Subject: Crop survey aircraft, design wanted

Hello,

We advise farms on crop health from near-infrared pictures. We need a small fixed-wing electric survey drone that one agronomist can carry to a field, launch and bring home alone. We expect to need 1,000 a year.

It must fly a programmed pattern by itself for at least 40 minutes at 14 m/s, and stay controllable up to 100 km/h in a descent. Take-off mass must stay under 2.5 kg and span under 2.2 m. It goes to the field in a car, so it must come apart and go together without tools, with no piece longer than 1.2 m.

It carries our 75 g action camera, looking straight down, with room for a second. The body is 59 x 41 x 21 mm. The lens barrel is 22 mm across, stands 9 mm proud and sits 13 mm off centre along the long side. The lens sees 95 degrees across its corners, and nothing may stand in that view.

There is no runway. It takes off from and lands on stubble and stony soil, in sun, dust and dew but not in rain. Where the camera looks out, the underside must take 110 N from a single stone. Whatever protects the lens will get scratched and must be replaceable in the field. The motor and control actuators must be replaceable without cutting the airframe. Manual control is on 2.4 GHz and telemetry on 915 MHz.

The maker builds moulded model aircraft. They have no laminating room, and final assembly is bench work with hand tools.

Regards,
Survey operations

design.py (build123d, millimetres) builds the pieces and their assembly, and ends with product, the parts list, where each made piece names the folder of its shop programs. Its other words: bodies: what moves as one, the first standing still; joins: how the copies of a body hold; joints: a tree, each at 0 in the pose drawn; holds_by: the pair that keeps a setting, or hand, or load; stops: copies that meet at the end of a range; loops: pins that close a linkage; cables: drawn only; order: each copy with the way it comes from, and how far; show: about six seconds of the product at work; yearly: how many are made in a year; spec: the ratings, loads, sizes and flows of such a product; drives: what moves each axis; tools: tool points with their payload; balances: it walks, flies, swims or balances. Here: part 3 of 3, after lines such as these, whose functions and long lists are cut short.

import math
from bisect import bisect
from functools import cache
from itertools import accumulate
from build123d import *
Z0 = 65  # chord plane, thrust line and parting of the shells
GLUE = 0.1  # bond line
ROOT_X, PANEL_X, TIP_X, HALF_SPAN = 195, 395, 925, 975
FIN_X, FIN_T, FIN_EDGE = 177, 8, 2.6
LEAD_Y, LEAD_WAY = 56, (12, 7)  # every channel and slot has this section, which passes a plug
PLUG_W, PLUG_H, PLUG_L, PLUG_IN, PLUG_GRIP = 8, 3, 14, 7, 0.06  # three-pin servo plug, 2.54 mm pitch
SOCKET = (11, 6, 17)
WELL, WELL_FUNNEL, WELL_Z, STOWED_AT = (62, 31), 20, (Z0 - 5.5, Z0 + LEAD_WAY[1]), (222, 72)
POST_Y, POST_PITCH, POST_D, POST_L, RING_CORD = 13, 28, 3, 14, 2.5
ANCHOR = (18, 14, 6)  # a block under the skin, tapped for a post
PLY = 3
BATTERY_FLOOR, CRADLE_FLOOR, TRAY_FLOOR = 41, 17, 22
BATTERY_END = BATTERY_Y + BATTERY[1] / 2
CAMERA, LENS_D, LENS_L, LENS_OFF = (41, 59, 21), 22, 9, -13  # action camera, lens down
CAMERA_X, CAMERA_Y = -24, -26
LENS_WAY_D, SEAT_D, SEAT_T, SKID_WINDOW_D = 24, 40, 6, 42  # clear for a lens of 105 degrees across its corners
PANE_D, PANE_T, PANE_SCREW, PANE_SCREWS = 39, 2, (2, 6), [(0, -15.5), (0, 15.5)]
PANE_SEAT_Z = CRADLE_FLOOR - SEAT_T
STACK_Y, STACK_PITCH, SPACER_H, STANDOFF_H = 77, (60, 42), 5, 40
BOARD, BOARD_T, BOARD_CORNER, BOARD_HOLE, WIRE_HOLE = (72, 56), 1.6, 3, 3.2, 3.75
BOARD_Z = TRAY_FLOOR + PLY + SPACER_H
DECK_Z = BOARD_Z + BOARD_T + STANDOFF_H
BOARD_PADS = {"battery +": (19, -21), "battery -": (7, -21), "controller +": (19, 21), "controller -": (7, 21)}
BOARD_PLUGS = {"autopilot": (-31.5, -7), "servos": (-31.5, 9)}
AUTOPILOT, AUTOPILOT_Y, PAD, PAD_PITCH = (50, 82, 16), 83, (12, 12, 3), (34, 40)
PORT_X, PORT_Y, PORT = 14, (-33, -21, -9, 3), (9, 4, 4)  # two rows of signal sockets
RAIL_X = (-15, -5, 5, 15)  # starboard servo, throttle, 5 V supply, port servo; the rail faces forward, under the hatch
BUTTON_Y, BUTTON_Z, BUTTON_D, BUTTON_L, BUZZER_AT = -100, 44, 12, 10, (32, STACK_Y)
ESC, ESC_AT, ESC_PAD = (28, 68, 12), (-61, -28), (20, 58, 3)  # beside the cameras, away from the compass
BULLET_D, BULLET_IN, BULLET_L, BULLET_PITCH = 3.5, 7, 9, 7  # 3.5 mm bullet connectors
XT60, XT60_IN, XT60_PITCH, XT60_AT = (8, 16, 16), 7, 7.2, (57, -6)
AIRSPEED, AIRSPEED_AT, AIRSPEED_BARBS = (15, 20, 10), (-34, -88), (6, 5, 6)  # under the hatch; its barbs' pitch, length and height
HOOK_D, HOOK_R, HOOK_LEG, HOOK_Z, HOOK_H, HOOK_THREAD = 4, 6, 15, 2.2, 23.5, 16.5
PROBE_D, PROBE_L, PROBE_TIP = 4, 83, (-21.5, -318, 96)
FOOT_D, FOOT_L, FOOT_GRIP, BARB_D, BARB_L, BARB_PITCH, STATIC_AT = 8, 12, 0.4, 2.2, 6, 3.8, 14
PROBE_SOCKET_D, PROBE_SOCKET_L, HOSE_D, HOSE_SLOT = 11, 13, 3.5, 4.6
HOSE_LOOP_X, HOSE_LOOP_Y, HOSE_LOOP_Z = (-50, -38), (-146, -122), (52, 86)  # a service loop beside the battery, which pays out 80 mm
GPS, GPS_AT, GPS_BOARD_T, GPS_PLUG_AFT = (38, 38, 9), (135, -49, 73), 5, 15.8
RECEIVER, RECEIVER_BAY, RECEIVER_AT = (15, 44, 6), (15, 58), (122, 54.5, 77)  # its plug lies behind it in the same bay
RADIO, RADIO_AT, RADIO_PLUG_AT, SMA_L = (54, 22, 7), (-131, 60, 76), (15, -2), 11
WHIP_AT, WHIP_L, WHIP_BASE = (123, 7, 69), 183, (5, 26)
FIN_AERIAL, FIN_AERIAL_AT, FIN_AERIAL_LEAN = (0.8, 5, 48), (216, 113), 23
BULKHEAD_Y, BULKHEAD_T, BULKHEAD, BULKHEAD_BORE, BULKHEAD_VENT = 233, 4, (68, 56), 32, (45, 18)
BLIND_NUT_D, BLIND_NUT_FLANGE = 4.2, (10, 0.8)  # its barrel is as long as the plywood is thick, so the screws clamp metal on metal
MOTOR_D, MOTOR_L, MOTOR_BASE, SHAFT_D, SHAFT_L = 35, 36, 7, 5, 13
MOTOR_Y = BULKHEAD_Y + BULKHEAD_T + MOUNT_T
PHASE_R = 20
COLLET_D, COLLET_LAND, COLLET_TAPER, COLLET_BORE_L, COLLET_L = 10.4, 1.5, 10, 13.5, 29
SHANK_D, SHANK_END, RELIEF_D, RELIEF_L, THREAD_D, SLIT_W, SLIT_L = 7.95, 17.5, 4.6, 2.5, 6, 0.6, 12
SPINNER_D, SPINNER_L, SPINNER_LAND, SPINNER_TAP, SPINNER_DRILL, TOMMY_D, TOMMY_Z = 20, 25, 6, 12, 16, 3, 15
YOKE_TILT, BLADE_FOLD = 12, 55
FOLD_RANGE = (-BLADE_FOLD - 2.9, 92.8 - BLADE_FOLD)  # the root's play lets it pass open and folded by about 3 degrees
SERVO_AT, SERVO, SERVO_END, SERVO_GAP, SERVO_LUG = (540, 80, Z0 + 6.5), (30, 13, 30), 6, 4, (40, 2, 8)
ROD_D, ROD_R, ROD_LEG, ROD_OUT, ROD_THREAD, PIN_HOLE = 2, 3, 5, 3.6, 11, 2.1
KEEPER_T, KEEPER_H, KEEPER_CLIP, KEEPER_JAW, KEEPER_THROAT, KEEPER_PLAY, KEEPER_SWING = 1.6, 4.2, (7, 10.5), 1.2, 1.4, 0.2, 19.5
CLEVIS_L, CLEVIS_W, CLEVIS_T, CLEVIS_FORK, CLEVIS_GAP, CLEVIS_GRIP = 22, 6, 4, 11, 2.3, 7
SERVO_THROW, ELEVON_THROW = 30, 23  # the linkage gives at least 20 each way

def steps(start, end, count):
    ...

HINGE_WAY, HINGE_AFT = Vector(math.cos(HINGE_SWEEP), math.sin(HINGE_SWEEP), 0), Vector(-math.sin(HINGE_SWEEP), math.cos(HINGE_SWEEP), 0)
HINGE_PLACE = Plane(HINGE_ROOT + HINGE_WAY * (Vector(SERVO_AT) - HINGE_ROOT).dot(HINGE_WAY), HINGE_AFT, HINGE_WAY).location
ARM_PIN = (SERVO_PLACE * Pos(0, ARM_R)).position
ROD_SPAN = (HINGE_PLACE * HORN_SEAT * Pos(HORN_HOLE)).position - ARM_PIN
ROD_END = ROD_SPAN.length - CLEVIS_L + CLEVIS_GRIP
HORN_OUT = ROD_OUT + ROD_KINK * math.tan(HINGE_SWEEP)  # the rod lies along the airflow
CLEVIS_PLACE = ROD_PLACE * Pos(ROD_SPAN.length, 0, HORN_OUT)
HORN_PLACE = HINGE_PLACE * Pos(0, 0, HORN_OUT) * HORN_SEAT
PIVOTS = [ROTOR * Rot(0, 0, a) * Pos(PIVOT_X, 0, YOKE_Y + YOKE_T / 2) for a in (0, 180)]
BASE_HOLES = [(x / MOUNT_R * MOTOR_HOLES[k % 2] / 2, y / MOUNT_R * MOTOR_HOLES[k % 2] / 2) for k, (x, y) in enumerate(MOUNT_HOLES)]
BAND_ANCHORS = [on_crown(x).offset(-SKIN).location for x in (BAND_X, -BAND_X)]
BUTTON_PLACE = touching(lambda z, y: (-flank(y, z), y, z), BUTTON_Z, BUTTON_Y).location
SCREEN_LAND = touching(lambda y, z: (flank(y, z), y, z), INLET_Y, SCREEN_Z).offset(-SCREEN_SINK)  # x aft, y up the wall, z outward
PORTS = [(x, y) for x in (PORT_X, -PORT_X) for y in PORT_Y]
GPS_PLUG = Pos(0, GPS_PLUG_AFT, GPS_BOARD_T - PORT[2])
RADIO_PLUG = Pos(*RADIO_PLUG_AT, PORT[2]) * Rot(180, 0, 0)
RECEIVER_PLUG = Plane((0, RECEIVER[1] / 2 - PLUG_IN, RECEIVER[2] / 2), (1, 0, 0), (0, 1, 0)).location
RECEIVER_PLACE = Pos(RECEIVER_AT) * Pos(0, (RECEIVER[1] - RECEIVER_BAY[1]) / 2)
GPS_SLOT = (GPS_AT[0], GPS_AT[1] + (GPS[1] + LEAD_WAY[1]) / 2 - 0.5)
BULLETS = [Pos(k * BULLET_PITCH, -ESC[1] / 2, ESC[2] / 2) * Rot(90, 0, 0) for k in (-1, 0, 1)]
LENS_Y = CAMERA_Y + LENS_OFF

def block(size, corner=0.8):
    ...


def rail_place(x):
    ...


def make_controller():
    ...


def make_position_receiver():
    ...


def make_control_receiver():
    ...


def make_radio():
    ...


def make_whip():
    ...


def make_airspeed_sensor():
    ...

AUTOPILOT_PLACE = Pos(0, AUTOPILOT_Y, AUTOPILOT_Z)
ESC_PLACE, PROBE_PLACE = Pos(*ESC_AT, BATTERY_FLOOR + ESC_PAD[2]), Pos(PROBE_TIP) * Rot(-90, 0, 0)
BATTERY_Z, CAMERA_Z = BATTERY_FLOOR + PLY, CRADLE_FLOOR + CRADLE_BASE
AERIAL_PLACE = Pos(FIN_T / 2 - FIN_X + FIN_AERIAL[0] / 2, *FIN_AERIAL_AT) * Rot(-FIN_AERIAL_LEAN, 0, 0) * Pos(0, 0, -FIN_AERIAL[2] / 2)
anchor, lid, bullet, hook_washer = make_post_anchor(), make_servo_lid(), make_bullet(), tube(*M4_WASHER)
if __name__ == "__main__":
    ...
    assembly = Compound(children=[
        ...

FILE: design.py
        ESC_PLACE * make_controller(),  # Motor controller-1
        *[ESC_PLACE * place * bullet for place in BULLETS],  # Phase plug
        Pos(*AIRSPEED_AT, BATTERY_Z) * make_airspeed_sensor(),  # Airspeed sensor-1
        Pos(GPS_AT) * make_position_receiver(),  # Position receiver-1
        RECEIVER_PLACE * make_control_receiver(),  # Control receiver-1
        Pos(WHIP_AT) * make_whip(),  # Whip aerial-1
        Pos(RADIO_AT) * make_radio(),  # Telemetry radio-1
        AERIAL_PLACE * block(FIN_AERIAL, 0.3),  # Fin aerial-1
    ])


# ---- Product
WHITE, YELLOW, WOOD, BRIGHT = "#e6e8ee plastic", "#bef53c plastic", "plywood", "aluminium"
SIDES = [(1, "Port", 1), (2, "Starboard", -1)]  # copy number, name, sign of x
UP, DOWN, AFT, FORE = [0, 0, 1], [0, 0, -1], [0, 1, 0], [0, -1, 0]


def made(name, material, finish, **more):
    return {name: {"folder": name.lower().replace(" ", "_"), "material": material, "finish": finish, **more}}


def moulded_foam(name, finish=WHITE):
    return made(name, "foam", finish)


def bought(name, what, finish, material, grams, **more):
    return {name: {"bought": what, "finish": finish, "material": material, "grams": grams, **more}}


def thread(male, d, pitch, start, end):
    return {"male": male, "d": d, "pitch": pitch, "from": list(start), "to": list(end)}


def copies(name, *numbers):
    return [f"{name}-{n}" for n in numbers]


def at(point, s=1):
    x, y, z = Vector(point)
    return [s * x, y, z]


def put(names, way=None, travel=40, **more):
    step = {"put": [names] if isinstance(names, str) else names, **more}
    return step | ({"from": list(way), "travel": travel} if way is not None else {})


def lead(d, finish, *points):
    """A cable through points, each with its direction."""
    return {"d": d, "finish": finish, "through": [["airframe", list(p), list(Vector(way).normalized())] for p, way in points]}


def cores(d, finishes, across, *points):
    """A lead whose cores lie side by side; across is the way in which they are spread at its first point."""
    ways, spreads = [Vector(way) for _, way in points], [Vector(across)]
    for a, b in zip(ways, ways[1:]):
        spreads.append(spreads[-1].rotate(Axis((0, 0, 0), a.cross(b)), a.get_angle(b)) if a.cross(b).length > 1e-6 else spreads[-1])
    return [lead(d, finish, *[(Vector(p) + spread * d * (k - (len(finishes) - 1) / 2), way) for (p, way), spread in zip(points, spreads)]) for k, finish in enumerate(finishes)]


def wing_steps(n, side, s):
    out, pins, horn_up = [s, 0, 0], at(HINGE_WAY, s), at(Plane(HORN_PLACE).y_dir, s)
    return [
        {"group": f"{side} wing plugs", "steps": [put(f"Wing socket-{n}"), put(f"Servo plug-{n}", out, 12)]},
        {"group": f"{side} pushrod", "steps": [put(f"Pushrod-{n}"), *[put(f"{name}-{n}", at(ROD_SPAN.normalized(), s), 12) for name in ("Jam nut", "Clevis")]]},
        {"group": f"{side} wing", "steps": [
            put(f"{side} panel-1"), put(f"{side} extension-1", [-s, 0, 0]),
            put([f"Main wing sleeve-{n}", f"Rear wing sleeve-{n}", f"Panel spar-{n}", f"Post anchor-{n + 2}"], DOWN),
            # The servo's lead is laid in the open channel. Later the servo comes out through its window, and its lead draws the new one in
            put([f"Servo case-{n}", f"Servo arm-{n}"], DOWN), put(f"{side} panel cover-1", DOWN), put(f"{side} extension cover-1", DOWN), put(f"Servo lid-{n}", DOWN),
            put(f"{side} elevon-1", AFT, 90), put(f"Elevon stiffener-{n}", DOWN), put(f"{side} hinge tape-1", UP), put(f"Horn-{n}", horn_up),
            put(f"Backing plate-{n}", [-v for v in horn_up]), put(copies("Horn screw", 2 * n - 1, 2 * n), horn_up),
            put(f"@{side} pushrod", pins, 20, turn={"at": at(ARM_PIN, s), "axis": pins, "angle": 25 * s}),
            put(f"Rod keeper-{n}", path=[[-4.5 * v for v in pins], [0, 0, 20]], turn={"at": at(ARM_PIN, s), "axis": pins, "angle": KEEPER_SWING}),
            put(f"Clevis pin-{n}", pins, 10), put(f"Ring bobbin-{n + 2}", UP), put(f"Ring post-{n + 2}", UP), put(f"@{side} wing plugs", [-s, 0, 0])]},
        put(f"@{side} wing", out, 320)]


def elevon_joints(n, side, s):
    axis = at(HINGE_WAY * s, s)
    return [{"name": f"{side.lower()} servo", "type": "hinge", "on": "airframe", "moves": f"{side.lower()} arm", "at": at(SERVO_AT, s), "axis": axis,
             "range": [-SERVO_THROW, SERVO_THROW]},
            {"name": f"{side.lower()} rod", "type": "hinge", "on": f"{side.lower()} arm", "moves": f"{side.lower()} rod", "at": at(ARM_PIN, s), "axis": axis},
            {"name": f"{side.lower()} elevon", "type": "hinge", "on": "airframe", "moves": f"{side.lower()} elevon", "at": at(HINGE_PLACE.position, s), "axis": axis,
             "range": [-ELEVON_THROW, ELEVON_THROW], "flexes": f"{side} hinge tape-1"}]


def port_plug(k):
    return (AUTOPILOT_PLACE * Pos(*PORTS[k], AUTOPILOT[2] + 2)).position


def rail_plug(k):
    return (AUTOPILOT_PLACE * rail_place(RAIL_X[k]) * Pos(0, 0, PLUG_L)).position


def on_board(spot, high=0):
    return spot[0], STACK_Y + spot[1], BOARD_Z + BOARD_T + high


SHOW_THROW = 29
X, WEST = (1, 0, 0), (-1, 0, 0)
RED, BLACK, GREY, ORANGE = "red rubber", "black rubber", "grey rubber", "orange rubber"
TWIN, SERVO_LEAD, DATA_LEAD = (RED, BLACK), (BLACK, RED, ORANGE), (RED, GREY, BLACK)
LEAD_Z, ESC_Z, ESC_END = Z0 + LEAD_WAY[1] / 2, BATTERY_FLOOR + ESC_PAD[2] + ESC[2] / 2, ESC_AT[1] + ESC[1] / 2
POLES = [(RED, "+", -1), (BLACK, "-", 1)]


def power_leads(finish, pole, k):
    x, y, z = *XT60_AT, BATTERY_FLOOR + XT60[2] / 2 + k * XT60_PITCH / 2
    pad_in, pad_out = on_board(BOARD_PADS["battery " + pole]), on_board(BOARD_PADS["controller " + pole])
    return [lead(4, finish, ((16, BATTERY_END, z + 10), AFT), ((36, BATTERY_END + 23, z + 5), (1, 0.5, -0.2)), ((x, y - XT60[1], z), AFT)),
            lead(4, finish, ((x, y + XT60[1], z), AFT), ((pad_in[0] + 18, 27, z), (-1, 0.7, 0)), ((pad_in[0], pad_in[1] - 12, 46.5), (-0.3, 1, -0.25)), (pad_in, DOWN)),
            lead(4, finish, (pad_out, UP), ((pad_out[0] - 6, pad_out[1] - 14, ESC_Z), (-0.6, -1, 0)), ((-16 - 2 * k, 46 + 2 * k, ESC_Z), (-1, -1, 0)),
                 ((-46 - 2 * k, 24 + 2 * k, ESC_Z), (-1, -0.8, 0)), ((ESC_AT[0] + 3 - 3 * k, ESC_END, ESC_Z), FORE))]


def phase_lead(k, finish):
    """From its plug up and back over the controller, then along the starboard side under both sleeves."""
    start, x = (ESC_PLACE * BULLETS[k + 1] * Pos(0, 0, BULLET_L)).position, 3.6 * k
    return lead(3.4, finish, (start, FORE), ((start.X, start.Y - 11, ESC_Z + 11), UP), ((1.4 * x - 64, start.Y + 2, ESC_Z + 21), AFT), ((x - 67, 5, 62), (0, 1, -0.3)),
                ((x - 65, 40, 52), (0.1, 1, -0.15)), ((x - 53, 110, 48), (0.3, 1, 0)), ((1.1 * x - 22, 178, 52), (0.55, 1, 0)),
                ((x, BULKHEAD_Y - 8, Z0 - PHASE_R), AFT), ((x, MOTOR_Y, Z0 - PHASE_R), AFT))


def hose(k):
    """From the probe's upper (1) or lower (-1) barb down past the battery's saddle, once round the service loop, and on to the sensor."""
    (outer, inner), (front, rear), (low, high), (pitch, length, above) = HOSE_LOOP_X, HOSE_LOOP_Y, HOSE_LOOP_Z, AIRSPEED_BARBS
    x, y, z = PROBE_TIP
    radius, apart = (high - low) / 2, k * BARB_PITCH / 2
    loop = [(rear, low, AFT), (rear + radius, low + radius, UP), (rear, high, FORE), (front, high, FORE), (front - radius, low + radius, DOWN), (front, low, AFT)]
    return lead(HOSE_D, "white rubber", ((x, y + PROBE_L + BARB_L, z + apart), AFT), ((x - 10 - 0.7 * apart, -207, z - 9 + 0.8 * apart), (-0.6, 0.7, -0.8)),
                ((outer + 5 - apart, -185, low + 9), (-0.2, 0.8, -0.6)), ((outer - apart, front - 10, low), AFT),
                *[((across - apart, along, up), way) for across, (along, up, way) in zip(steps(outer, inner, len(loop) - 1), loop)],
                ((AIRSPEED_AT[0] - k * pitch / 2, AIRSPEED_AT[1] - AIRSPEED[1] / 2 - length, BATTERY_Z + above), AFT))


def servo_leads(n, side, s):
    """The fuselage's lead and the wing's, each with 100 mm of slack folded into the wing's root."""
    plug, (x, y), low = rail_plug(3 if s > 0 else 0), STOWED_AT, WELL_Z[0] + SOCKET[1] / 2
    out, back, rear, high = (s, 0, 0), (-s, 0, 0), x - SOCKET[2], low + 7
    return [*cores(1.1, SERVO_LEAD, X, (plug, FORE), ((s * 26, plug.Y - 9, plug.Z - 2), (s, 0, -0.2)), ((s * 48, 36, 78), (s * 0.5, 1, -0.1)),
                   ((s * 60, 52, 73), (s, 0.7, -0.5)), ((s * 76, LEAD_Y, LEAD_Z - 2), out), ((s * 140, LEAD_Y, LEAD_Z - 2), out), ((s * ROOT_X, LEAD_Y, LEAD_Z), out),
                   ((s * (x + 10), LEAD_Y, high), out), ((s * (x + 18), (LEAD_Y + y) / 2, high), AFT), ((s * (x + 10), y, high), back), ((s * (rear - 1), y, high), back),
                   ((s * (rear - 4.5), y, low + 3.5), DOWN), ((s * rear, y, low), out)),
            *cores(1.1, SERVO_LEAD, AFT, ((s * (x + PLUG_L - PLUG_IN), y, low), out), ((s * (x + 52), y + 4, low), out), ((s * (x + 63), y + 15, low + 1), AFT),
                   ((s * (x + 48), y + 25, low + 3), back), ((s * (x + 26), y, high), FORE), *[((s * v, LEAD_Y, LEAD_Z), out) for v in (x + 42, PANEL_X, SERVO_AT[0] - 29.5)])]

def root_leads():
    """From the plug of each unit on the wing roots, down its slot and through the fuselage's wall."""
    gps, radio = ((Pos(unit) * plug * Pos(0, 0, PORT[2] + 2)).position for unit, plug in ((GPS_AT, GPS_PLUG), (RADIO_AT, RADIO_PLUG)))
    receiver = (RECEIVER_PLACE * RECEIVER_PLUG * Pos(0, 0, PLUG_L)).position
    inboard = {s: [((s * 96, LEAD_Y, LEAD_Z + 1), (-s, 0, 0)), ((s * 70, LEAD_Y, LEAD_Z + 1), (-s, 0, 0)), ((s * 48, 58, 82), (-s * 0.6, 0.2, 1))] for s in (1, -1)}
    return [*cores(1, DATA_LEAD, X, (gps, UP), ((gps.X, (gps.Y + GPS_SLOT[1]) / 2, gps.Z + 3.2), AFT), ((*GPS_SLOT, gps.Z), DOWN), ((*GPS_SLOT, LEAD_Z + 2), DOWN),
                   ((gps.X - 6, GPS_SLOT[1], Z0 - 1), WEST), ((96, GPS_SLOT[1], LEAD_Z), WEST), ((72, GPS_SLOT[1], LEAD_Z), WEST),
                   ((52, -5, 78), (-0.2, 1, 0.2)), ((44, 36, 86), (-0.2, 1, 0.2)), *to_port(0)),
            *cores(1, DATA_LEAD, X, (receiver, AFT), ((receiver.X, receiver.Y + 4, receiver.Z - 4), DOWN), ((receiver.X, receiver.Y + 4, LEAD_Z + 4), DOWN),
                   ((receiver.X - 2, receiver.Y - 3, LEAD_Z - 1), (-0.5, -1, 0)), *inboard[1], *to_port(1)),
            *cores(1, DATA_LEAD, AFT, (radio, DOWN), ((radio.X + 5, radio.Y, LEAD_Z + 0.5), X), *inboard[-1], *to_port(5))]


def to_port(k):
    """The last points of a signal lead, over the autopilot's edge and down into its plug."""
    p, s = port_plug(k), math.copysign(1, PORTS[k][0])
    return ((s * 31, p.Y, p.Z + 1), (-s, 0, 1)), ((p.X + s * 6, p.Y, p.Z + 5.5), (-s, 0, 0)), (p, DOWN)


product = {
    "name": "Fixed-wing crop survey drone",
    "yearly": 1000,
    "balances": True,  # it flies
    "pieces": {
        **moulded_foam("Lower shell"), **moulded_foam("Upper shell"), **moulded_foam("Nose"), **moulded_foam("Hatch"),
        **moulded_foam("Fin"), **moulded_foam("Camera cradle", "dark grey plastic"),
        **{name: entry for _, side, _ in SIDES for name, entry in {
            **moulded_foam(f"{side} extension"), **moulded_foam(f"{side} extension cover"), **moulded_foam(f"{side} panel", YELLOW),
            **moulded_foam(f"{side} panel cover", YELLOW), **moulded_foam(f"{side} elevon", YELLOW),
            **bought(f"{side} hinge tape", "glass-fibre hinge tape 40 x 0.18, self-adhesive", YELLOW, "PET", 4, flexible=True)}.items()},
        **made("Battery stop", "foam", "dark grey plastic"),
        **made("Battery tray", WOOD, WOOD), **made("Equipment tray", WOOD, WOOD), **made("Avionics tray", WOOD, WOOD),
        **made("Bulkhead", WOOD, WOOD), **made("Hook plate", WOOD, WOOD),
        **made("Post anchor", "ABS", WHITE, threads=[thread(False, POST_D, 0.5, (0, 0, 0), (0, 0, ANCHOR[2]))]), **made("Servo lid", "PET", YELLOW),
        **made("Vent grille", "ASA", "#34353c plastic"), **made("Belly skid", "PETG", WHITE), **made("Nose scoop", "ASA", "#c9c3c4 plastic", inside="black plastic"),
        **made("Camera pane", "PC", "clear"), **made("Inlet screen", "ASA", WHITE), **made("Probe socket", "rubber CR", "grey rubber"),
        **made("Pane seat", "ABS", WHITE, threads=[thread(False, PANE_SCREW[0], 0.4, (*spot, 0), (*spot, SEAT_T)) for spot in PANE_SCREWS]),
        **made("Horn", "PA6", "#d8dcc8 plastic"), **made("Backing plate", "PA6", "#d8dcc8 plastic"),
        **made("Clevis", "PA6", "#8c9484 plastic", threads=[thread(False, ROD_D, 0.4, (-CLEVIS_L, 0, 0), (-CLEVIS_FORK, 0, 0))]),
        **made("Pushrod", "stainless spring steel 301", "stainless steel", threads=[thread(True, ROD_D, 0.4, (ROD_END, 0, HORN_OUT), (ROD_END - ROD_THREAD, 0, HORN_OUT))]),
        **made("Launch hook", "stainless spring steel 301", "stainless steel", threads=[thread(True, HOOK_D, 0.7, (0, 0, HOOK_H), (0, 0, HOOK_H - HOOK_THREAD))]),
        **made("Cross mount", "aluminium 5052-H32", BRIGHT), **made("Drive cone", "aluminium 6061-T6", BRIGHT), **made("Yoke", "aluminium 6061-T6", BRIGHT),
        **made("Collet", "aluminium 7075-T6", BRIGHT, threads=[thread(True, THREAD_D, 1, (0, 0, COLLET_L), (0, 0, SHANK_END + RELIEF_L))]),
        **made("Spinner nut", "aluminium 6061-T6", BRIGHT, threads=[thread(False, THREAD_D, 1, (0, 0, 0), (0, 0, SPINNER_TAP))]),
        **made("Power board", "FR4", "green plastic"),
        **bought("Main joiner", "carbon tube 12 x 10", "black plastic", "carbon fibre", 53), **bought("Rear joiner", "carbon tube 6 x 4", "black plastic", "carbon fibre", 22),
        **bought("Panel spar", "carbon tube 6 x 4, 485 long", "black plastic", "carbon fibre", 12),
        **bought("Elevon stiffener", "roll-wrapped carbon tube 4 x 3, 437 long", "black plastic", "carbon fibre", 3.7),
        **bought("Main centre sleeve", "glass-fibre tube 13 x 12.2, 390 long", "#c8c49a plastic", "glass fibre", 11.5),
        **bought("Rear centre sleeve", "glass-fibre tube 7 x 6.2, 390 long", "#c8c49a plastic", "glass fibre", 6),
        **bought("Main wing sleeve", "glass-fibre tube 13 x 12.2, 305 long", "#c8c49a plastic", "glass fibre", 9),
        **bought("Rear wing sleeve", "glass-fibre tube 7 x 6.2, 255 long", "#c8c49a plastic", "glass fibre", 4),
        **bought("Ring post", "nylon pan screw M3 x 14", WHITE, "PA6", 0.2, threads=[thread(True, POST_D, 0.5, (0, 0, -POST_L), (0, 0, 0))]),
        **bought("Ring bobbin", "nylon shoulder washer M3, 6 x 7 with a 10 mm flange", "#3a3a40 plastic", "PA6", 0.25),
        **bought("Wing ring", "elastic ring 18 x 2.5, stretched", "#3a3a40 rubber", "rubber EPDM", 0.4),
        **bought("Hatch ring", "elastic ring 62 x 2.5, stretched", "#3a3a40 rubber", "rubber EPDM", 1.3),
        **bought("Servo case", "metal-geared servo 30 x 13 x 30, 5 V 1 A, 0.4 N m", "black plastic", "PA6-GF30", 22),
        **bought("Servo arm", "metal-geared servo 30 x 13 x 30, 5 V 1 A, 0.4 N m", "black plastic", "PA6-GF30", 2),
        **bought("Rod keeper", "nylon swing keeper clip for a 2 mm L-bend rod", "black plastic", "PA6", 0.2),
        **bought("Motor stator", "brushless outrunner motor 3536, 1050 rpm/V, 11.1 V 400 W, 46 A for 15 s", "black paint", "steel", 66,
                 threads=[thread(False, 3, 0.5, (x, y, 0), (x, y, MOTOR_BASE - 1)) for x, y in BASE_HOLES]),
        **bought("Motor rotor", "brushless outrunner motor 3536, 1050 rpm/V, 11.1 V 400 W, 46 A for 15 s", "black paint", "steel", 46),
        **bought("Blade", "folding pusher propeller blade 280 x 178, 8 mm root", "#1c1e20 plastic", "PA6-GF30", 7),
        **bought("Motor controller", "brushless motor controller 11.1 V 60 A with brake, current limit, and stall, low-voltage and heat cut-off", "yellow plastic", "PVC", 60),
        **bought("Phase plug", "sleeved bullet plug 3.5 mm", "black plastic", "brass", 0.8),
        **bought("Tail strap", "hook-and-loop strap 20 wide", "black fabric", "fabric", 2),
        **bought("Controller pad", "self-adhesive hook-and-loop pad", "black fabric", "fabric", 1),
        **bought("Battery", "lithium polymer pack 11.1 V 7000 mAh with balance lead", "#2a4a9a plastic", "PVC", 495),
        **bought("Battery strap", "hook-and-loop strap 20 wide", "black fabric", "fabric", 5), **bought("Camera strap", "hook-and-loop tape 16 wide", "black fabric", "fabric", 2),
        **bought("Battery socket", "XT60 socket 60 A", "yellow plastic", "PA6", 4), **bought("Battery plug", "XT60 plug 60 A", "yellow plastic", "PA6", 4),
        **bought("Camera", "action camera with low-distortion lens (95 degrees across the corners), near-infrared filter and its own cell", "dark grey plastic", "PC", 75),
        **bought("Autopilot", "autopilot 5 V 2 W with gyroscopes, accelerometers, compass and barometer", "black plastic", "ABS", 38),
        **bought("Damping pad", "self-adhesive damping foam pad", "white rubber", "foam", 0.1),
        **bought("Signal plug", "keyed signal plug, 1.25 mm pitch", "white plastic", "PA6", 0.3),
        **bought("Servo plug", "keyed servo plug, three pins", "black plastic", "PA6", 0.6),
        **bought("Wing socket", "keyed servo socket, three pins", "black plastic", "PA6", 1),
        **bought("Arming button", "arming push button 3.3 V with lamp", "red plastic", "PA6", 3), **bought("Buzzer", "piezo buzzer 5 V", "black plastic", "ABS", 2),
        **bought("Position receiver", "satellite receiver with compass 5 V", "#8d8890 plastic", "FR4", 17),
        **bought("Control receiver", "radio control receiver 2.4 GHz 5 V", "#b9a9ad plastic", "FR4", 10), **bought("Whip aerial", "whip aerial 2.4 GHz with coax", "dark grey plastic", "steel", 4),
        **bought("Telemetry radio", "telemetry radio 915 MHz 5 V with SMA elbow", "#9a9498 plastic", "FR4", 16),
        **bought("Fin aerial", "self-adhesive flat aerial 915 MHz", "#70747c plastic", "FR4", 1),
        **bought("Pitot probe", "pitot-static probe 4 mm", "#c4c0b4 paint", "aluminium", 4),
        **bought("Airspeed sensor", "differential pressure sensor 5 V", "black plastic", "FR4", 4),
        **bought("Spacer", "nylon spacer 6 x 3.2 x 5", "white plastic", "PA6", 0.1),
        **bought("Standoff", "nylon hexagon standoff M3 x 40", "black plastic", "PA6", 0.9, threads=[thread(False, 3, 0.5, (0, 0, 0), (0, 0, STANDOFF_H))]),
        **bought("Clevis pin", "knurled pin 2 x 6", "stainless steel", "stainless steel", 0.15),
        **bought("Blind nut", "pronged blind nut M3, barrel 4.2 x 4", "zinc steel", "steel", 0.7, threads=[thread(False, 3, 0.5, (0, 0, BULKHEAD_T), (0, 0, -BLIND_NUT_FLANGE[1]))]),
        "Hook washer": {"bought": "ISO7089 M4"}, "Hook nut": {"bought": "ISO4032 M4"}, "Hook jam nut": {"bought": "ISO4035 M4"},
        "Magnet": {"bought": "MAGNET 6x3"}, "Horn screw": {"bought": "TAPPING 2.2x9.5"}, "Lock nut": {"bought": "ISO10511 M3"},
        "Jam nut": {"bought": "ISO4032 M2"}, "Motor screw": {"bought": "ISO7380 M3x6"}, "Mount screw": {"bought": "ISO4762 M3x8"}, "Pivot screw": {"bought": "ISO4762 M3x20"},
        "Stack screw": {"bought": "ISO7045 M3x16"}, "Tray screw": {"bought": "ISO7045 M3x10"}, "Pane screw": {"bought": "ISO7045 M2x6"},
    },
    "bodies": {
        "airframe": ["Lower shell-1"],
        "propeller": ["Motor rotor-1", "Collet-1", "Drive cone-1", "Yoke-1", "Spinner nut-1", *copies("Pivot screw", 1, 2), *copies("Lock nut", 1, 2)],
        "blade 1": ["Blade-1"], "blade 2": ["Blade-2"],
        **{f"{side.lower()} arm": [f"Servo arm-{n}"] for n, side, _ in SIDES},
        **{f"{side.lower()} rod": [f"Pushrod-{n}", f"Rod keeper-{n}", f"Jam nut-{n}", f"Clevis-{n}", f"Clevis pin-{n}"] for n, side, _ in SIDES},
        **{f"{side.lower()} elevon": [f"{side} elevon-1", f"Elevon stiffener-{n}", f"Horn-{n}", f"Backing plate-{n}", *copies("Horn screw", 2 * n - 1, 2 * n)]
           for n, side, _ in SIDES},
    },
    # The hatch and both wings come off in the field; they are listed with the airframe
    "joins": [
        *[[name, "Lower shell-1", "glue"] for name in (
            "Upper shell-1", "Nose-1", "Belly skid-1", "Hook plate-1", "Bulkhead-1", "Battery tray-1", "Equipment tray-1", "Camera cradle-1",
            "Main centre sleeve-1", "Rear centre sleeve-1", "Controller pad-1", "Arming button-1", *copies("Pane seat", 1, 2), *copies("Inlet screen", 1, 2))],
        *[[name, "Camera cradle-1", "glue"] for name in copies("Pane seat", 1, 2)],
        *[[name, "Upper shell-1", "glue"] for name in (
            "Nose-1", "Bulkhead-1", "Main centre sleeve-1", "Rear centre sleeve-1", "Whip aerial-1", *copies("Fin", 1, 2), *copies("Magnet", 1, 2, 3),
            *copies("Post anchor", 1, 2, 5, 6), *copies("Ring bobbin", 1, 2, 5, 6))],
        *[[name, "Bulkhead-1", "glue"] for name in copies("Blind nut", 1, 2, 3, 4)],  # so the motor unscrews from aft
        *[[name, "Nose-1", "glue"] for name in ("Nose scoop-1", "Probe socket-1", "Battery stop-1")],
        ["Pitot probe-1", "Probe socket-1", "press"],
        *[[name, "Hatch-1", "glue"] for name in ("Vent grille-1", *copies("Magnet", 4, 5, 6))],
        *[[f"Magnet-{n}", f"Magnet-{n + 3}", "magnet"] for n in (1, 2, 3)],
        ["Hook washer-2", "Hook plate-1", "glue"], ["Hook nut-1", "Hook washer-2", "glue"],  # so the hook unscrews from outside
        *[[name, "Equipment tray-1", "glue"] for name in copies("Stack screw", 1, 2, 3, 4)],  # so the standoffs unscrew from above
        *[[name, "Upper shell-1", "glue"] for name in ("Position receiver-1", "Control receiver-1", "Telemetry radio-1")],
        *[[name, other, "glue"] for name in copies("Damping pad", 1, 2, 3, 4) for other in ("Avionics tray-1", "Autopilot-1")],
        *[[f"Servo lid-{n}", f"{side} panel cover-1", "glue"] for n, side, _ in SIDES],
        ["Fin aerial-1", "Fin-2", "glue"], ["Airspeed sensor-1", "Battery tray-1", "glue"], ["Buzzer-1", "Avionics tray-1", "glue"],
        ["Motor controller-1", "Controller pad-1", "glue"], ["Camera strap-1", "Camera cradle-1", "glue"],
        *[["Battery strap-1", other, "tie"] for other in ("Battery-1", "Battery tray-1")],
        ["Tail strap-1", "Battery strap-1", "sew"], ["Tail strap-1", "Battery tray-1", "glue"],
        *[[name, "Autopilot-1", "press"] for name in (*copies("Signal plug", *range(1, 9)), *copies("Servo plug", 3, 4, 5, 6))],
        *[[name, "Motor controller-1", "press"] for name in copies("Phase plug", 1, 2, 3)], ["Battery plug-1", "Battery socket-1", "press"],
        ["Signal plug-9", "Position receiver-1", "press"], ["Signal plug-10", "Telemetry radio-1", "press"], ["Servo plug-7", "Control receiver-1", "press"],
        *[[f"Servo plug-{n}", f"Wing socket-{n}", "press"] for n in (1, 2)],
        ["Camera-1", "Camera cradle-1", "press"],
        ["Battery socket-1", "Lower shell-1", "rests"],  # it is lifted on its leads, so that both halves can be gripped
        ["Spinner nut-1", "Collet-1", "glue"],  # thread lock, against the brake's reversed torque; the motor screws take it too
        ["Collet-1", "Motor rotor-1", "press"],
        *[join for n, side, _ in SIDES for join in (
            *[[name, f"{side} extension-1", "glue"] for name in (
                f"{side} panel-1", f"{side} extension cover-1", f"Main wing sleeve-{n}", f"Rear wing sleeve-{n}", f"Post anchor-{n + 2}", f"Ring bobbin-{n + 2}")],
            *[[name, f"{side} panel-1", "glue"] for name in (f"{side} panel cover-1", f"Main wing sleeve-{n}", f"Rear wing sleeve-{n}", f"Panel spar-{n}", f"{side} hinge tape-1")],
            [f"Servo case-{n}", f"{side} panel-1", "glue"],  # hot-melt, at the sides only, so it can be freed
            [f"Wing socket-{n}", f"{side} extension cover-1", "rests"],  # loose on its leads, so it takes none of the wing's load
            *[[name, f"{side} elevon-1", "glue"] for name in (f"{side} hinge tape-1", f"Horn-{n}", f"Backing plate-{n}", f"Elevon stiffener-{n}")],
            [f"Rod keeper-{n}", f"Pushrod-{n}", "snap"], [f"Clevis pin-{n}", f"Clevis-{n}", "press"])],
    ],
    "joints": [
        {"name": "propeller", "type": "hinge", "on": "airframe", "moves": "propeller", "at": [0, MOTOR_Y + MOTOR_L / 2, Z0], "axis": AFT},
        *[{"name": f"blade {n} fold", "type": "hinge", "on": "propeller", "moves": f"blade {n}", "at": at(place.position), "axis": at(-Plane(place).y_dir),
           "range": list(FOLD_RANGE), "holds_by": "load"} for n, place in enumerate(PIVOTS, 1)],
        *[joint for side in SIDES for joint in elevon_joints(*side)],
    ],
    "stops": [{"joint": f"blade {n} fold", "at": angle, "between": [f"Blade-{n}", "Yoke-1"]} for n in (1, 2) for angle in FOLD_RANGE],
    "loops": [{"between": [f"{side.lower()} rod", f"{side.lower()} elevon"], "at": at(CLEVIS_PLACE.position, s), "axis": at(HINGE_WAY * s, s)} for _, side, s in SIDES],
    "drives": [
        {"joint": "propeller", "by": ["Motor stator-1", "Motor rotor-1"], "rated": 0.3, "peak": 0.4, "speed": 54000},
        *[{"joint": f"{side.lower()} servo", "by": [f"Servo case-{n}", f"Servo arm-{n}"], "rated": 0.25, "peak": 0.4, "speed": 500} for n, side, _ in SIDES],
    ],
    "tools": [{"on": "Camera-1", "at": [CAMERA_X, LENS_Y, CAMERA_Z - LENS_L], "payload_kg": 0.075}],  # room for a second camera, in the port bay
    # Rails:  11.1 V, 36 A, and 46 A at the motor's peak torque: battery > XT60 > shunts on the power board (55 A) > 12 AWG >
    #         60 A controller > 14 AWG > three phases of the motor (sensorless). The controller is set to limit at 46 A; it brakes the motor, and
    #         cuts it at a stall, when hot and before the cells run flat. As usual in such aircraft this line has no fuse, which could only cost the thrust
    #         5 V, 3 A: 3 A fuse > first converter of the power board > its lead, with the current and voltage signals > autopilot
    #         5 V, 3 A: 3 A fuse > second converter > servo rail > wing sockets > both servos (1 A each at stall; their potentiometers are inside)
    # Autopilot outputs: both servos and the throttle on the servo rail; buzzer and camera trigger on signal plugs; a spare socket for the second camera's trigger
    # Autopilot inputs, each fed with 5 V by its own lead: position receiver, control receiver, telemetry radio, airspeed sensor
    # Stop: the arming button, on its own plug, blocks throttle and servos; pulling the XT60 isolates all
    "cables": [
        *[cable for pole in POLES for cable in power_leads(*pole)],
        *[phase_lead(k, finish) for k, finish in ((-1, RED), (0, "yellow rubber"), (1, BLACK))],
        *[cable for side in SIDES for cable in servo_leads(*side)],
        *cores(1.1, SERVO_LEAD, X, (rail_plug(1), FORE), ((-7, 23, 73), (-0.3, 0, -1)), ((-22, 27, 59), (-1, 0, -0.3)), ((-42, 24, 56), (-1, -0.6, 0)),
               ((ESC_AT[0] + 11, ESC_END, ESC_Z + 3), FORE)),
        *cores(1.4, TWIN, X, (on_board(BOARD_PLUGS["servos"], 6), UP), ((-22, 76, 55), (0.6, -1, 0.2)), ((2, 38, 55), (0.3, -1, 0)),
               ((RAIL_X[2], 23, 70), UP), (rail_plug(2), AFT)),
        *cores(1, (RED, ORANGE, GREY, BLACK), AFT, (on_board(BOARD_PLUGS["autopilot"], 6), UP), ((-50, 68, 60), (-0.2, 0, 1)), ((-50, 68, 78), UP),
               ((-40, 72, 91), (1, 0.2, 0.6)), *to_port(6)),
        *root_leads(),
        *cores(1, DATA_LEAD, X, ((AIRSPEED_AT[0], AIRSPEED_AT[1] + AIRSPEED[1] / 2, BATTERY_Z + 5), AFT), ((-44, -56, 62), (-0.2, 1, 0.5)),
               ((-46, -5, 74), (0, 1, 0.3)), ((-44, 36, 86), (0.2, 1, 0.2)), *to_port(4)),
        *cores(1, TWIN, X, ((CAMERA_X * 1.5, CAMERA_Y + CAMERA[1] / 2, CAMERA_Z + 16), AFT), ((-36, 8.5, 44), UP),
               ((-36, 16, 80), (0.3, 0.3, 1)), ((-8, 40, 99), (0.6, 1, 0)), ((3, 66, 101), (0.3, 1, 0)), (port_plug(2), DOWN)),
        *cores(1, TWIN, AFT, ((BUTTON_PLACE * Pos(0, 0, GLUE - BUTTON_L)).position, -Plane(BUTTON_PLACE).z_dir), ((-58, -97, 62), UP), ((-57, -70, 82), AFT),
               ((-57, 70, 85), AFT), ((-44, 86, 89), (1, 0, 0.5)), *to_port(7)),
        *cores(1, TWIN, AFT, ((BUZZER_AT[0], BUZZER_AT[1] + 4, DECK_Z + PLY + 8), UP), *to_port(3)),
        lead(1.2, "#b9a9ad rubber", ((WHIP_AT[0], RECEIVER_AT[1] - RECEIVER_BAY[1] / 2, RECEIVER_AT[2] + 3), FORE),
             ((WHIP_AT[0], WHIP_AT[1] + WHIP_BASE[0] / 2, RECEIVER_AT[2] + 3), FORE)),
        lead(1.2, "#c8c4bc rubber", ((RADIO_AT[0] - RADIO[0] / 2 - SMA_L + 5, RADIO_AT[1] + 2.8, RADIO_AT[2] + 14), AFT), ((FIN_T / 2 - FIN_X + 1, 110, 82), AFT),
             ((FIN_T / 2 - FIN_X + 1, 190, 80), (0, 1, 0.1)), (at((AERIAL_PLACE * Pos(0.4, 0, 0)).position), at(Plane(AERIAL_PLACE).z_dir))),
        hose(1), hose(-1),
    ],
    "order": [
        put("Lower shell-1"),
        {"group": "hook", "steps": [put("Launch hook-1"), *[put(name, UP, 20) for name in ("Hook jam nut-1", "Hook washer-1", "Hook plate-1", "Hook washer-2", "Hook nut-1")]]},
        put("@hook", DOWN),
        put("Belly skid-1", DOWN), put("Arming button-1", Plane(BUTTON_PLACE).z_dir, 15),
        *[put(f"Inlet screen-{n}", at(SCREEN_LAND.y_dir, s), 30) for n, _, s in SIDES],
        put(["Battery tray-1", "Camera cradle-1", "Battery socket-1"], UP, 60), put(copies("Pane seat", 1, 2), DOWN),
        put("Controller pad-1", UP), put("Motor controller-1", UP),
        {"group": "power stack", "steps": [put("Equipment tray-1"), put(copies("Stack screw", 1, 2, 3, 4), DOWN, 20), put(copies("Spacer", 1, 2, 3, 4), UP, 20),
                                           put("Power board-1", UP, 20), put(copies("Standoff", 1, 2, 3, 4), UP, 20)]}, put("@power stack", UP, 60),
        {"group": "bulkhead", "steps": [put("Bulkhead-1"), put(copies("Blind nut", 1, 2, 3, 4), FORE, 15)]},
        put("@bulkhead", UP, 60), put(["Main centre sleeve-1", "Rear centre sleeve-1"], UP),
        # The leads of the wing roots are laid in the upper shell's open channels before it is glued on
        {"group": "upper shell", "steps": [put("Upper shell-1"), put(copies("Post anchor", 1, 2, 5, 6), DOWN, 50)]}, put("@upper shell", UP, 80),
        # Both hoses are threaded through the socket before the nose goes on; then they are pushed onto the probe outside, and onto the sensor under the hatch
        {"group": "nose", "steps": [put("Nose-1"), put(["Battery stop-1", "Probe socket-1"], AFT, 80), put("Nose scoop-1", UP)]}, put("@nose", FORE, 60),
        put("Pitot probe-1", FORE, 80), put("Airspeed sensor-1", UP, 90),
        # Motor, radios and autopilot go into the finished fuselage, and come out of it the same way
        {"group": "motor", "steps": [put(["Motor stator-1", "Motor rotor-1"]), put("Cross mount-1", FORE, 20), put(copies("Motor screw", 1, 2, 3, 4), FORE, 15)]},
        put("@motor", AFT), put(copies("Mount screw", 1, 2, 3, 4), AFT, 60),
        put(copies("Phase plug", 1, 2, 3), path=[[0, -10, 0], [0, 0, 20], [30, 0, 0], [0, 0, 70]]),
        {"group": "control receiver", "steps": [put("Control receiver-1"), put("Servo plug-7", AFT, 12)]},
        {"group": "telemetry radio", "steps": [put("Telemetry radio-1"), put("Signal plug-10", DOWN, 12)]},
        put([*copies("Fin", 1, 2), *copies("Magnet", 1, 2, 3), *copies("Ring bobbin", 1, 2), "Position receiver-1", "Whip aerial-1"], UP, 60),
        put("@control receiver", UP), put("@telemetry radio", UP), put(["Signal plug-9", *copies("Ring post", 1, 2)], UP), put("Fin aerial-1", X, 20),
        *[put(f"{name}-{n}", Plane(place).z_dir, 20) for n, place in enumerate(BAND_ANCHORS, 5) for name in ("Ring bobbin", "Ring post")],
        {"group": "avionics", "steps": [put("Avionics tray-1"), put([*copies("Damping pad", 1, 2, 3, 4), "Buzzer-1"], UP, 20), put("Autopilot-1", UP)]},
        put("@avionics", UP, 70), put(copies("Tray screw", 1, 2, 3, 4), UP, 70),
        put(copies("Servo plug", 3, 4, 5, 6), path=[[0, -12, 0], [0, 0, 50]]), put(copies("Signal plug", *range(1, 9)), UP),
        put(["Main joiner-1", "Rear joiner-1"], X, 720),
        *[step for side in SIDES for step in wing_steps(*side)],
        put(copies("Wing ring", 1, 2), in_place="tied"),  # these and the hatch ring are stretched over their posts
        put("Collet-1", AFT, 20), put("Drive cone-1", AFT),
        {"group": "blades", "steps": [put("Yoke-1"), *[step for n, place in enumerate(PIVOTS, 1) for step in (
            put(f"Blade-{n}", Plane(place).x_dir, 20), put(f"Pivot screw-{n}", Plane(place).y_dir, 25), put(f"Lock nut-{n}", -Plane(place).y_dir, 10))]]},
        put("@blades", AFT), put("Spinner nut-1", AFT, 20),
        put(copies("Camera pane", 1, 2), DOWN), put(copies("Pane screw", 1, 2, 3, 4), DOWN, 20),  # from outside, through the skid's windows
        # The straps are laid in open with the cradle and the tray; here they are closed, all three in the hatch opening
        put("Camera-1", UP, 120), put("Camera strap-1", in_place="tied"), put("Battery-1", path=[[0, 126, 0], [0, 0, 90]]),
        put("Battery strap-1", in_place="tied"), put("Tail strap-1", in_place="tied"),
        put("Battery plug-1", path=[[0, -10, 0], [0, 0, 3], [-20, 0, 0], [0, 0, 90]]),
        {"group": "hatch", "steps": [put("Hatch-1"), put(copies("Magnet", 4, 5, 6), DOWN, 15), put("Vent grille-1", UP, 15)]},
        put("@hatch", UP), put("Hatch ring-1", in_place="tied"),
    ],
    "show": [
        {"move": {"blade 1 fold": -BLADE_FOLD, "blade 2 fold": -BLADE_FOLD}, "seconds": 0.6},
        {"move": {"propeller": 720, "port servo": SHOW_THROW, "starboard servo": SHOW_THROW}, "seconds": 1.2, "steady": True},
        {"move": {"propeller": 1440, "port servo": -SHOW_THROW, "starboard servo": SHOW_THROW}, "seconds": 1.2, "steady": True},
        {"move": {"propeller": 2160, "port servo": SHOW_THROW, "starboard servo": -SHOW_THROW}, "seconds": 1.2, "steady": True},
        {"move": {"propeller": 2880, "port servo": 0, "starboard servo": 0}, "seconds": 1.2, "steady": True},
        {"move": {"blade 1 fold": 0, "blade 2 fold": 0}, "seconds": 0.6},
    ],
    "spec": {"grams": 2120, "size": [2 * HALF_SPAN, None, None], "volts": 11.1,
             "loads": [{"on": "Camera pane-1", "newtons": 110, "way": UP, "at": [CAMERA_X, LENS_Y, PANE_SEAT_Z - PANE_T]}]},  # a landing on a stone
}
